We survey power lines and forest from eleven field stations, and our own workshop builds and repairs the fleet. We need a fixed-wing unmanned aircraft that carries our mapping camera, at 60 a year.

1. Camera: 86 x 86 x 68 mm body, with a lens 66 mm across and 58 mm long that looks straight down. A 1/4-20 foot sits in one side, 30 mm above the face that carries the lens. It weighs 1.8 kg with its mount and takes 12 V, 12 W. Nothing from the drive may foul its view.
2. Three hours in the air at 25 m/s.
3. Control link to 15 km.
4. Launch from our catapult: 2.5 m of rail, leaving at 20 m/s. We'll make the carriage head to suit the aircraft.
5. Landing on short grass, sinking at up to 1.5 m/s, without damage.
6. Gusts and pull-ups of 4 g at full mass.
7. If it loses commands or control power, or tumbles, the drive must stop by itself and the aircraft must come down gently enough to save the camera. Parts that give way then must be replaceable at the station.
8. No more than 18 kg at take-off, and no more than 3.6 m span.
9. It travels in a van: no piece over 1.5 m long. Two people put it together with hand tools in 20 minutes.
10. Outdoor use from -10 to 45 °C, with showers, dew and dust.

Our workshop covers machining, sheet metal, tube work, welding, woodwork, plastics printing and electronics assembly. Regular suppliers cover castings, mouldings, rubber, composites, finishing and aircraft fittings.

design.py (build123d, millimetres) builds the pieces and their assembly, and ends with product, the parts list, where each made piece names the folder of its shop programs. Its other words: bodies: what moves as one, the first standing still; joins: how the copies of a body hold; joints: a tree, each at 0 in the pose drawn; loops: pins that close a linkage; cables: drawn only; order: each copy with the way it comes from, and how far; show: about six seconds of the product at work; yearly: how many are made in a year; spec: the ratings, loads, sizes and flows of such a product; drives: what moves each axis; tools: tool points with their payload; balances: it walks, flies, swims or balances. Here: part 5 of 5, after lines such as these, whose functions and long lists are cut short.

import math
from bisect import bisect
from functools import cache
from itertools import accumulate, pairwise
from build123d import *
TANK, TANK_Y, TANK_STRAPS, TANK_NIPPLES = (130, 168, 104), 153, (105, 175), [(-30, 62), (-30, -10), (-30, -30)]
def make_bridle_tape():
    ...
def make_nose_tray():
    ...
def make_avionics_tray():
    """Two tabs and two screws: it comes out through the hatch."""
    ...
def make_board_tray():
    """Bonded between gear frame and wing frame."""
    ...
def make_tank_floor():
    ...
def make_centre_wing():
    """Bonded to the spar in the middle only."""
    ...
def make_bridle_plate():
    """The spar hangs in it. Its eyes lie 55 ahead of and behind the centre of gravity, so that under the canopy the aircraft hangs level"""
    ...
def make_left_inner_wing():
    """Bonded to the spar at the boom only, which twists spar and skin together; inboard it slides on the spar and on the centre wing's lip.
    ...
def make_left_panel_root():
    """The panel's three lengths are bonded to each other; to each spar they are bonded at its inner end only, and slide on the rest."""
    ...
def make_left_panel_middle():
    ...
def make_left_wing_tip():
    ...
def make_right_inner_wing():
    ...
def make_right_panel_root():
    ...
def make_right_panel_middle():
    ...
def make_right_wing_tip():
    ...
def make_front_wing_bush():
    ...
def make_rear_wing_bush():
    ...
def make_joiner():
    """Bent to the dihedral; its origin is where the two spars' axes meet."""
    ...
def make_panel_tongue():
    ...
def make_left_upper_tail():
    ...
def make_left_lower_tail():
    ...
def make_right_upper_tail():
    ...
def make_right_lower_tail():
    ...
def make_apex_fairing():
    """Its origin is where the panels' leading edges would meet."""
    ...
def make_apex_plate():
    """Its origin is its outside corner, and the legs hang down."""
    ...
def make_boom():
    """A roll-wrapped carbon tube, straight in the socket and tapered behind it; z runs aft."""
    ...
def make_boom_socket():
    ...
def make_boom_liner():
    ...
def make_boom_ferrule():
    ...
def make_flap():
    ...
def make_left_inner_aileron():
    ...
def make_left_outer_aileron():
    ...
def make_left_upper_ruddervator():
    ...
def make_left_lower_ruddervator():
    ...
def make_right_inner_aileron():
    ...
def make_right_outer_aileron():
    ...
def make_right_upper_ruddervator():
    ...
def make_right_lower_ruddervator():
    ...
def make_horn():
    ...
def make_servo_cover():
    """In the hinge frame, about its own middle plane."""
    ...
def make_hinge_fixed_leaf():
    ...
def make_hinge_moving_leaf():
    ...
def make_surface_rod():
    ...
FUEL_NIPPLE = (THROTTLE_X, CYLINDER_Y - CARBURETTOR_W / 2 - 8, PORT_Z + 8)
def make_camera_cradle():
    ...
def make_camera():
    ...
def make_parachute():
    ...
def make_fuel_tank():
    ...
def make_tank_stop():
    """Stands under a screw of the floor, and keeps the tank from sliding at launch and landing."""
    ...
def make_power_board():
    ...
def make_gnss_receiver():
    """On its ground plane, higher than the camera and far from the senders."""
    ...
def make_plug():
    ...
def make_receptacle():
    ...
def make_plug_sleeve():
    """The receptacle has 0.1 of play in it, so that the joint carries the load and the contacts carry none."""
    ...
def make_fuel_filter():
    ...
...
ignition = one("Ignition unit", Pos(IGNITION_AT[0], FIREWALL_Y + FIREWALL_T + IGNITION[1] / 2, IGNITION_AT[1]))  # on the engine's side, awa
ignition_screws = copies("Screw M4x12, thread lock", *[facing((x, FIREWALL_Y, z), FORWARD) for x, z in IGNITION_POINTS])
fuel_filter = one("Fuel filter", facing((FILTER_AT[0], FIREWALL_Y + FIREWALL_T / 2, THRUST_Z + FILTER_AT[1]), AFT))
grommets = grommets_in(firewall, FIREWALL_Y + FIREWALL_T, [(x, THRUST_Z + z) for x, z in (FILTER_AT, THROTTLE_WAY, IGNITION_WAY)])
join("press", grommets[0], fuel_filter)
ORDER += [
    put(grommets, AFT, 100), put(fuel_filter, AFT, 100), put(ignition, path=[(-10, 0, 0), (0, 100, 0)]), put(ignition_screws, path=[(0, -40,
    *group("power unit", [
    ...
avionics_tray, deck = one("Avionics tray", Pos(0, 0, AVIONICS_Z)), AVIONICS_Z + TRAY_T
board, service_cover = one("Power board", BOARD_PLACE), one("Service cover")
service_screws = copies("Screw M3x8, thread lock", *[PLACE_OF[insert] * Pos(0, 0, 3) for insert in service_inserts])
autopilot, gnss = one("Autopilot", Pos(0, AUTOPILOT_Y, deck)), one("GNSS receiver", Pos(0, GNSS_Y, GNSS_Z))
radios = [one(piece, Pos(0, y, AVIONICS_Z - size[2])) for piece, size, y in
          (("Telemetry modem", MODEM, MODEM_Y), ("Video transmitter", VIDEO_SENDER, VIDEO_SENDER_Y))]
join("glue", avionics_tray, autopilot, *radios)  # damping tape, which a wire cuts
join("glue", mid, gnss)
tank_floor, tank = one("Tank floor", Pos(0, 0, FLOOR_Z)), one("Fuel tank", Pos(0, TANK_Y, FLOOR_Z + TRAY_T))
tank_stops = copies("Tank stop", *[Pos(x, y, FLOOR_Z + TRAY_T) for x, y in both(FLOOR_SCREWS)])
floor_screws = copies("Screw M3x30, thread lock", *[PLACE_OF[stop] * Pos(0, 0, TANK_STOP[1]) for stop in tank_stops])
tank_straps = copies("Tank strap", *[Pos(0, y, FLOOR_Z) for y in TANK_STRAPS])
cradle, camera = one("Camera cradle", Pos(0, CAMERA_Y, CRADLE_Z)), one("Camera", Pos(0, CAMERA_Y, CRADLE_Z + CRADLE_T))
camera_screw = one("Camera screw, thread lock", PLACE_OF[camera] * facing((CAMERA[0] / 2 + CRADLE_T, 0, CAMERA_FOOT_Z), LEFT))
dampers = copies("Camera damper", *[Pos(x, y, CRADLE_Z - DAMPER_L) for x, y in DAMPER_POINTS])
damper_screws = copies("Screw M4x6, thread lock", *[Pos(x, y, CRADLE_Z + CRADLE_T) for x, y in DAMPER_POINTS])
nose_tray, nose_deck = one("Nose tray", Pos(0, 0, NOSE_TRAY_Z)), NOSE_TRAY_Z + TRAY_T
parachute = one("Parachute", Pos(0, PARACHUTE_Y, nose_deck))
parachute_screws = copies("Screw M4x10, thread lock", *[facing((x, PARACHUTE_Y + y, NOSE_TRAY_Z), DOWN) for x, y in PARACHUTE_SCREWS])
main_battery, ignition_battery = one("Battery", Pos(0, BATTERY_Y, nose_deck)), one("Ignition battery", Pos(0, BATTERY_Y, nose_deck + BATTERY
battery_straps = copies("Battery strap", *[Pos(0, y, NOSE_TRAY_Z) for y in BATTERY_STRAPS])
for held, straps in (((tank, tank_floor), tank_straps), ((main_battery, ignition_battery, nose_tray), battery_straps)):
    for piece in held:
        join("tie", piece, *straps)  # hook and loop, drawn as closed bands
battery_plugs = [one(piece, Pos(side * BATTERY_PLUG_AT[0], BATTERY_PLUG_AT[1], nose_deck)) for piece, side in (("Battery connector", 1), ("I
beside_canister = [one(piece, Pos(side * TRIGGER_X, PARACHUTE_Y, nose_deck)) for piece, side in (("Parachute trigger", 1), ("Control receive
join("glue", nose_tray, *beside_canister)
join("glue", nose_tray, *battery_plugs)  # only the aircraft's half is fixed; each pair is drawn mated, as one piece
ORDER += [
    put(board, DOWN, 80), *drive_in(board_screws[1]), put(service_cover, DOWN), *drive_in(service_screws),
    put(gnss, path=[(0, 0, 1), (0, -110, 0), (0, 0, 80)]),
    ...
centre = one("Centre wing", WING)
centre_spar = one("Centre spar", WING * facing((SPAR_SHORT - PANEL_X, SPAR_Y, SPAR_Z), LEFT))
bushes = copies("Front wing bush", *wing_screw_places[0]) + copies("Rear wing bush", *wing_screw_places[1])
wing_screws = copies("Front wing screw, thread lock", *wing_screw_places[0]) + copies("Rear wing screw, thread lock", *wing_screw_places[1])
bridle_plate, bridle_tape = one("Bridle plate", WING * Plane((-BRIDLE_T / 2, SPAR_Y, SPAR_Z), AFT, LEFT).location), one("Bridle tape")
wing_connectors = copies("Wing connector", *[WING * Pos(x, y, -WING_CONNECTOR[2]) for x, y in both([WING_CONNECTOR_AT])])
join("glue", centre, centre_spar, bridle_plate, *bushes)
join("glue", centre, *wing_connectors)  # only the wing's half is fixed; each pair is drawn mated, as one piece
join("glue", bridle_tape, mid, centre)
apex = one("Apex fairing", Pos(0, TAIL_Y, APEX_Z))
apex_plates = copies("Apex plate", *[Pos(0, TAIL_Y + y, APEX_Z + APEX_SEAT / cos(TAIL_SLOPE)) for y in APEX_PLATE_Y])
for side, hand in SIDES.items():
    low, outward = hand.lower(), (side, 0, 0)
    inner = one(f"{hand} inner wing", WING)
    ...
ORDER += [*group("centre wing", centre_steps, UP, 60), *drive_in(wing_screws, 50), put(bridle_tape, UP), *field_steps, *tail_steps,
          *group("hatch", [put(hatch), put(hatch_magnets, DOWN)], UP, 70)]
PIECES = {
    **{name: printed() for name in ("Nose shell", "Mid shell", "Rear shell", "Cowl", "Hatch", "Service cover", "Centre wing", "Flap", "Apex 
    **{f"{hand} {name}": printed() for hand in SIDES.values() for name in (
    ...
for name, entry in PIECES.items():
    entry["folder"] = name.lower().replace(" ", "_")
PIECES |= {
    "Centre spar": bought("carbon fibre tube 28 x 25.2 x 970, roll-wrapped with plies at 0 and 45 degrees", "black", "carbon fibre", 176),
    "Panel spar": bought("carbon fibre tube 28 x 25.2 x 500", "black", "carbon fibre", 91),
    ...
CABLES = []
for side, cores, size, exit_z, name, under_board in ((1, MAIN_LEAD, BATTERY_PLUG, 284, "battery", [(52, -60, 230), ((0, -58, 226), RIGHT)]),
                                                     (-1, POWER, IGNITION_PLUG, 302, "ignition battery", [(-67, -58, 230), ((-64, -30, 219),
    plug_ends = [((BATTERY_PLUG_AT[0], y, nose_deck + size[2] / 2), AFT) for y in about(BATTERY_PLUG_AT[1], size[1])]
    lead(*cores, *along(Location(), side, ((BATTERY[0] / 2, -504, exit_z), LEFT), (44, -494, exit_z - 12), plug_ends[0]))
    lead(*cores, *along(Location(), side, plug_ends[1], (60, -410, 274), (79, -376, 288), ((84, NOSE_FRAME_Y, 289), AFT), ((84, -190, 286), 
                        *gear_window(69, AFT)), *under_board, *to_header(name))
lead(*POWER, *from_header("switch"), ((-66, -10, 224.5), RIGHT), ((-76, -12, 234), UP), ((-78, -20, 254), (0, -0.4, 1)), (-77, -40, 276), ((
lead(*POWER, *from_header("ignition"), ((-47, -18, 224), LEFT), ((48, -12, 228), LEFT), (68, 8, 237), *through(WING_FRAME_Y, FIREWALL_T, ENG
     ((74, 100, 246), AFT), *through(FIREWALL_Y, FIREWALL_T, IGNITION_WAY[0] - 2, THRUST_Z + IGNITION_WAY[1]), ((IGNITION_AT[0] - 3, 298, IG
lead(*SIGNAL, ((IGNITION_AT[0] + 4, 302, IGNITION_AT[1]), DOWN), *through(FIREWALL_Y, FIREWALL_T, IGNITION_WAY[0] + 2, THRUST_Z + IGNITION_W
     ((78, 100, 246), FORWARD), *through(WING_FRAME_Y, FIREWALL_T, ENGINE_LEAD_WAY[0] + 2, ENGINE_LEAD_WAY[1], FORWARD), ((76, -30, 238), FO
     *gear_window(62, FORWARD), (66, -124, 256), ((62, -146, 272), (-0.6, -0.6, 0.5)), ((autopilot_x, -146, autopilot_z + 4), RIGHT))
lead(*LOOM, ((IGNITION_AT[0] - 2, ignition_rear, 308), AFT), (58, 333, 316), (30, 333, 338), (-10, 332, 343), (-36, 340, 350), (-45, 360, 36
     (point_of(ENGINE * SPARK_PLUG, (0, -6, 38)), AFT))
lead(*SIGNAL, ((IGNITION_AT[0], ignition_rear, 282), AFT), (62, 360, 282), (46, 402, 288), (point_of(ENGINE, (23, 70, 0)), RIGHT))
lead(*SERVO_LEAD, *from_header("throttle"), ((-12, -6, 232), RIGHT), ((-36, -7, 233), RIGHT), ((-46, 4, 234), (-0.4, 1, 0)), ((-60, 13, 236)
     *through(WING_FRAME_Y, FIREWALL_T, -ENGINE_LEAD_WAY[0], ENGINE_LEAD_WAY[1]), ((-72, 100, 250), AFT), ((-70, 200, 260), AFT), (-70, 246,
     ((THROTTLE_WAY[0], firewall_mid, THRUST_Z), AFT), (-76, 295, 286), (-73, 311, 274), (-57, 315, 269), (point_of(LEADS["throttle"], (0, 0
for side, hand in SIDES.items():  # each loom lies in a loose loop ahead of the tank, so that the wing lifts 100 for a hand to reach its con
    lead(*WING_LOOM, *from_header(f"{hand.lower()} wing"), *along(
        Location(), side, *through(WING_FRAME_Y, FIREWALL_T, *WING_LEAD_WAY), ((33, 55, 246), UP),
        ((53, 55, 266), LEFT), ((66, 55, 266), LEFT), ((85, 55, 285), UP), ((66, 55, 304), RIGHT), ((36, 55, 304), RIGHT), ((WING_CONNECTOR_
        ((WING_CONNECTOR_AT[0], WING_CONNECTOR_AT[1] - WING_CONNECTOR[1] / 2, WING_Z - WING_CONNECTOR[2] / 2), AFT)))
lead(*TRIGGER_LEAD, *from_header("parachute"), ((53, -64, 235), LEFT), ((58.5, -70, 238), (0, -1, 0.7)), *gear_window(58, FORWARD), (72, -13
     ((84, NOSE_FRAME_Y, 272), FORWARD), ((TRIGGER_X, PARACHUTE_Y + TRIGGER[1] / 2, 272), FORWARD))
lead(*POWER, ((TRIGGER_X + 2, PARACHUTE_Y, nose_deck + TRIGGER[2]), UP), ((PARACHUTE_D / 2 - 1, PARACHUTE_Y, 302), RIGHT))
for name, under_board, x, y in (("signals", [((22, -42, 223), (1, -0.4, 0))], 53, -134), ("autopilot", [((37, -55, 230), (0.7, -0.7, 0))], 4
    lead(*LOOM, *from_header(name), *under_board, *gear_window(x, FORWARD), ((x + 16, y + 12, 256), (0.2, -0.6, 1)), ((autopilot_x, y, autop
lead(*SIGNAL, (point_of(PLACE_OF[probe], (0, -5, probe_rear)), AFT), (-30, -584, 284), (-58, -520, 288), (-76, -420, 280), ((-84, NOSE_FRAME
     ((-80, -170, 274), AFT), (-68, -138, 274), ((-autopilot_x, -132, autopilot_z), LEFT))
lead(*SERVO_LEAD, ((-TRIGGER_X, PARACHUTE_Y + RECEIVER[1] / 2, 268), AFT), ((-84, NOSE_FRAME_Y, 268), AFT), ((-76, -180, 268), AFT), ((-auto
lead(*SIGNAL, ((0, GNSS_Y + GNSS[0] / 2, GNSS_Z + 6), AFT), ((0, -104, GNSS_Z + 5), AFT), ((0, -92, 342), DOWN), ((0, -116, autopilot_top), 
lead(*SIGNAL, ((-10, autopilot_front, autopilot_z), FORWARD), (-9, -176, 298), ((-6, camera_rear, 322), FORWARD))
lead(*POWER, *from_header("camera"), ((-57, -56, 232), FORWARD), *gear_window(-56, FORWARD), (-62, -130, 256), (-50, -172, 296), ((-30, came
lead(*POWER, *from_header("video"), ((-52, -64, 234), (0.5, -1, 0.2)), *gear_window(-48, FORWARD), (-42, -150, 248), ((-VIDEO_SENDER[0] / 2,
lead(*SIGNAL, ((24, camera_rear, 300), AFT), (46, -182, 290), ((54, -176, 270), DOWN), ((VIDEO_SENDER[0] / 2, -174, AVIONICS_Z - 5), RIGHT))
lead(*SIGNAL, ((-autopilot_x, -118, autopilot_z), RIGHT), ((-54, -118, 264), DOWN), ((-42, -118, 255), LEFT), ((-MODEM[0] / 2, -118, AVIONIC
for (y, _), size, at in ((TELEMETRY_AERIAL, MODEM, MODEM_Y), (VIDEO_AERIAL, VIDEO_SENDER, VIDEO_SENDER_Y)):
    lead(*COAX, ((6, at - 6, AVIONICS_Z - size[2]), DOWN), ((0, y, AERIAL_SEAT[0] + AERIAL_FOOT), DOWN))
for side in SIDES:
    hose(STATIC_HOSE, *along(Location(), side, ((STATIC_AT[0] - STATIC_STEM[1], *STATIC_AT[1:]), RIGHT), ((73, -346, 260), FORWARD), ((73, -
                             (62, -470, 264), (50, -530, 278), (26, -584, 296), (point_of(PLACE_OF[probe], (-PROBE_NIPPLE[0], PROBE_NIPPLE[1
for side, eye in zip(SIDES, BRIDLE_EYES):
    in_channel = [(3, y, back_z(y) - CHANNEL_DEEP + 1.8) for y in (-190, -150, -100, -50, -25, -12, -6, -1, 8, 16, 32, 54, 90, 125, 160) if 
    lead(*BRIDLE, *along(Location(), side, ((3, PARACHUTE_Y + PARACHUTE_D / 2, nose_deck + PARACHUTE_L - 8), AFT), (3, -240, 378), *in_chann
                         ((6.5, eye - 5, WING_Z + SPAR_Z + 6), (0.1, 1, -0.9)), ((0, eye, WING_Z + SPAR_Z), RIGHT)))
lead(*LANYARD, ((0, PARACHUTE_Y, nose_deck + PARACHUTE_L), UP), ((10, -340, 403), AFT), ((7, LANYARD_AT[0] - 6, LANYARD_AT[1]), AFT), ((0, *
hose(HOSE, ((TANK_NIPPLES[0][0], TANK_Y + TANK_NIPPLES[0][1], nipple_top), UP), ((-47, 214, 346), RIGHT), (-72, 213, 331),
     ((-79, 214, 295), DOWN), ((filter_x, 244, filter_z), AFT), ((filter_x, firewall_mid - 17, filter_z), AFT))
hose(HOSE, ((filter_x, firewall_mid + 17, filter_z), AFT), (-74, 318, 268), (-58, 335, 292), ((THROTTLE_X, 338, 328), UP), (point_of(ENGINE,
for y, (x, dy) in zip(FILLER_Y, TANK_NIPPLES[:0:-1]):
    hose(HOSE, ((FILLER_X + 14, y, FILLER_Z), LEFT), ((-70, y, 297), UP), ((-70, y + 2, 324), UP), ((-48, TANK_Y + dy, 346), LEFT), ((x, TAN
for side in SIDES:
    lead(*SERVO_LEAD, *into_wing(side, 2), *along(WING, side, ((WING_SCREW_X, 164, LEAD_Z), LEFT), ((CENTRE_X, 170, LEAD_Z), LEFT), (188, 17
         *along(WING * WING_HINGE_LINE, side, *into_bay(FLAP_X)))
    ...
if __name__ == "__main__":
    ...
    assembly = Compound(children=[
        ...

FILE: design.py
        *[place * make_propeller_nut() for place in PLACES["Propeller nut"]],  # Propeller nut
        *[place * make_screw_m3x8() for place in PLACES["Screw M3x8, thread lock"]],  # Screw M3x8, thread lock
        *[place * make_ignition_unit() for place in PLACES["Ignition unit"]],  # Ignition unit
        *[place * make_screw_m4x12() for place in PLACES["Screw M4x12, thread lock"]],  # Screw M4x12, thread lock
        *[place * make_fuel_filter() for place in PLACES["Fuel filter"]],  # Fuel filter
        *[place * make_small_grommet() for place in PLACES["Small grommet"]],  # Small grommet
        *[place * make_avionics_tray() for place in PLACES["Avionics tray"]],  # Avionics tray
        *[place * make_board_tray() for place in PLACES["Board tray"]],  # Board tray
        *[place * make_power_board() for place in PLACES["Power board"]],  # Power board
        *[place * make_board_spacer() for place in PLACES["Board spacer"]],  # Board spacer
        *[place * make_autopilot() for place in PLACES["Autopilot"]],  # Autopilot
        *[place * make_gnss_receiver() for place in PLACES["GNSS receiver"]],  # GNSS receiver
        *[place * make_telemetry_modem() for place in PLACES["Telemetry modem"]],  # Telemetry modem
        *[place * make_control_receiver() for place in PLACES["Control receiver"]],  # Control receiver
        *[place * make_video_transmitter() for place in PLACES["Video transmitter"]],  # Video transmitter
        *[place * make_tank_floor() for place in PLACES["Tank floor"]],  # Tank floor
        *[place * make_fuel_tank() for place in PLACES["Fuel tank"]],  # Fuel tank
        *[place * make_tank_stop() for place in PLACES["Tank stop"]],  # Tank stop
        *[place * make_screw_m3x30() for place in PLACES["Screw M3x30, thread lock"]],  # Screw M3x30, thread lock
        *[place * make_tank_strap() for place in PLACES["Tank strap"]],  # Tank strap
        *[place * make_camera_cradle() for place in PLACES["Camera cradle"]],  # Camera cradle
        *[place * make_camera() for place in PLACES["Camera"]],  # Camera
        *[place * make_camera_screw() for place in PLACES["Camera screw, thread lock"]],  # Camera screw, thread lock
        *[place * make_camera_damper() for place in PLACES["Camera damper"]],  # Camera damper
        *[place * make_screw_m4x6() for place in PLACES["Screw M4x6, thread lock"]],  # Screw M4x6, thread lock
        *[place * make_nose_tray() for place in PLACES["Nose tray"]],  # Nose tray
        *[place * make_parachute() for place in PLACES["Parachute"]],  # Parachute
        *[place * make_parachute_trigger() for place in PLACES["Parachute trigger"]],  # Parachute trigger
        *[place * make_screw_m4x10() for place in PLACES["Screw M4x10, thread lock"]],  # Screw M4x10, thread lock
        *[place * make_battery() for place in PLACES["Battery"]],  # Battery
        *[place * make_ignition_battery() for place in PLACES["Ignition battery"]],  # Ignition battery
        *[place * make_battery_strap() for place in PLACES["Battery strap"]],  # Battery strap
        *[place * make_battery_connector() for place in PLACES["Battery connector"]],  # Battery connector
        *[place * make_ignition_connector() for place in PLACES["Ignition connector"]],  # Ignition connector
        *[place * make_centre_wing() for place in PLACES["Centre wing"]],  # Centre wing
        *[place * make_centre_spar() for place in PLACES["Centre spar"]],  # Centre spar
        *[place * make_bridle_plate() for place in PLACES["Bridle plate"]],  # Bridle plate
        *[place * make_bridle_tape() for place in PLACES["Bridle tape"]],  # Bridle tape
        *[place * make_wing_connector() for place in PLACES["Wing connector"]],  # Wing connector
        *[place * make_front_wing_bush() for place in PLACES["Front wing bush"]],  # Front wing bush
        *[place * make_rear_wing_bush() for place in PLACES["Rear wing bush"]],  # Rear wing bush
        *[place * make_front_wing_screw() for place in PLACES["Front wing screw, thread lock"]],  # Front wing screw, thread lock
        *[place * make_rear_wing_screw() for place in PLACES["Rear wing screw, thread lock"]],  # Rear wing screw, thread lock
        *[place * make_apex_fairing() for place in PLACES["Apex fairing"]],  # Apex fairing
        *[place * make_apex_plate() for place in PLACES["Apex plate"]],  # Apex plate
        *[place * make_left_inner_wing() for place in PLACES["Left inner wing"]],  # Left inner wing
        *[place * make_boom_socket() for place in PLACES["Boom socket"]],  # Boom socket
        *[place * make_boom_liner() for place in PLACES["Boom liner"]],  # Boom liner
        *[place * make_boom() for place in PLACES["Boom"]],  # Boom
        *[place * make_flap() for place in PLACES["Flap"]],  # Flap
        *[place * make_left_panel_root() for place in PLACES["Left panel root"]],  # Left panel root
        *[place * make_left_panel_middle() for place in PLACES["Left panel middle"]],  # Left panel middle
        *[place * make_left_wing_tip() for place in PLACES["Left wing tip"]],  # Left wing tip
        *[place * make_left_upper_tail() for place in PLACES["Left upper tail"]],  # Left upper tail
        *[place * make_left_lower_tail() for place in PLACES["Left lower tail"]],  # Left lower tail
        *[place * make_boom_ferrule() for place in PLACES["Boom ferrule"]],  # Boom ferrule
        *[place * make_plug() for place in PLACES["Plug"]],  # Plug
        *[place * make_receptacle() for place in PLACES["Receptacle"]],  # Receptacle
        *[place * make_plug_sleeve() for place in PLACES["Plug sleeve"]],  # Plug sleeve
        *[place * make_screw_m3x20() for place in PLACES["Screw M3x20, thread lock"]],  # Screw M3x20, thread lock
        *[place * make_surface_rod() for place in PLACES["Surface rod"]],  # Surface rod
        *[place * make_hinge_fixed_leaf() for place in PLACES["Hinge fixed leaf"]],  # Hinge fixed leaf
        *[place * make_hinge_moving_leaf() for place in PLACES["Hinge moving leaf"]],  # Hinge moving leaf
        *[place * make_horn() for place in PLACES["Horn"]],  # Horn
        *[place * make_servo_cover() for place in PLACES["Servo cover"]],  # Servo cover
        *[place * make_servo_screw() for place in PLACES["Servo screw"]],  # Servo screw
        *[place * make_panel_spar() for place in PLACES["Panel spar"]],  # Panel spar
        *[place * make_slim_spar() for place in PLACES["Slim spar"]],  # Slim spar
        *[place * make_joiner() for place in PLACES["Joiner"]],  # Joiner
        *[place * make_joiner_pin() for place in PLACES["Joiner pin"]],  # Joiner pin
        *[place * make_panel_tongue() for place in PLACES["Panel tongue"]],  # Panel tongue
        *[place * make_washer_m4() for place in PLACES["Washer M4"]],  # Washer M4
        *[place * make_left_inner_aileron() for place in PLACES["Left inner aileron"]],  # Left inner aileron
        *[place * make_left_outer_aileron() for place in PLACES["Left outer aileron"]],  # Left outer aileron
        *[place * make_splice_rod() for place in PLACES["Splice rod"]],  # Splice rod
        *[place * make_left_upper_ruddervator() for place in PLACES["Left upper ruddervator"]],  # Left upper ruddervator
        *[place * make_left_lower_ruddervator() for place in PLACES["Left lower ruddervator"]],  # Left lower ruddervator
        *[place * make_right_inner_wing() for place in PLACES["Right inner wing"]],  # Right inner wing
        *[place * make_right_panel_root() for place in PLACES["Right panel root"]],  # Right panel root
        *[place * make_right_panel_middle() for place in PLACES["Right panel middle"]],  # Right panel middle
        *[place * make_right_wing_tip() for place in PLACES["Right wing tip"]],  # Right wing tip
        *[place * make_right_upper_tail() for place in PLACES["Right upper tail"]],  # Right upper tail
        *[place * make_right_lower_tail() for place in PLACES["Right lower tail"]],  # Right lower tail
        *[place * make_right_inner_aileron() for place in PLACES["Right inner aileron"]],  # Right inner aileron
        *[place * make_right_outer_aileron() for place in PLACES["Right outer aileron"]],  # Right outer aileron
        *[place * make_right_upper_ruddervator() for place in PLACES["Right upper ruddervator"]],  # Right upper ruddervator
        *[place * make_right_lower_ruddervator() for place in PLACES["Right lower ruddervator"]],  # Right lower ruddervator
    ])

product = {
    "name": "Fixed-wing camera aircraft (UAV)",
    "yearly": 60,
    "pieces": PIECES,
    "bodies": BODIES,
    "joins": JOINS,
    "joints": JOINTS,
    "loops": LOOPS,
    "drives": DRIVES,
    "tools": [{"on": camera, "at": point_of(PLACE_OF[camera], (0, 0, 10)), "payload_kg": 1.8}],
    "balances": True,  # it flies
    "cables": CABLES,
    "order": ORDER,
    "show": [  # the check before take-off: run up, flaps, roll, pitch, yaw
        {"move": {"propeller": 720, "throttle": 25, "left flap": -35, "right flap": -35}, "seconds": 1.2},
        {"move": {"propeller": 1800, "left aileron": 20, "right aileron": -15}, "seconds": 0.8, "steady": True},
        {"move": {"propeller": 2880, "left aileron": -15, "right aileron": 20, "throttle": 75}, "seconds": 0.8, "steady": True},
        {"move": {"propeller": 4320, "left aileron": 0, "right aileron": 0, "left ruddervator": 25, "right ruddervator": 25}, "seconds": 0.8, "steady": True},
        {"move": {"propeller": 5760, "left ruddervator": -25, "right ruddervator": 25, "left flap": 0, "right flap": 0}, "seconds": 0.8, "steady": True},
        {"move": {"propeller": 7200, "left ruddervator": 25, "right ruddervator": -25}, "seconds": 0.8, "steady": True},
        {"move": {"propeller": 7920, "left ruddervator": 0, "right ruddervator": 0, "throttle": 0}, "seconds": 1},
    ],
    "spec": {"grams": 14450, "size": [3200, 2150, 830], "volts": 14.4, "watts": 30, "run_hours": 3, "use": "aircraft, outdoor", "celsius": [-10, 45], "rpm": 8500,
             "loads": [{"on": propeller, "newtons": 75, "way": FORWARD},  # static thrust
                       *[{"joint": f"left {name}", "newton_metres": SERVO_TORQUE} for name in ("flap", "aileron", "ruddervator")]],
             "flows": [{"of": "petrol", "bar": 0.2, "in": point_of(PLACE_OF[tank], (*TANK_NIPPLES[0], TANK[2] + 2)), "out": point_of(ENGINE * Pos(FUEL_NIPPLE), (0, 3, 0)), "bore": 2}]},
}
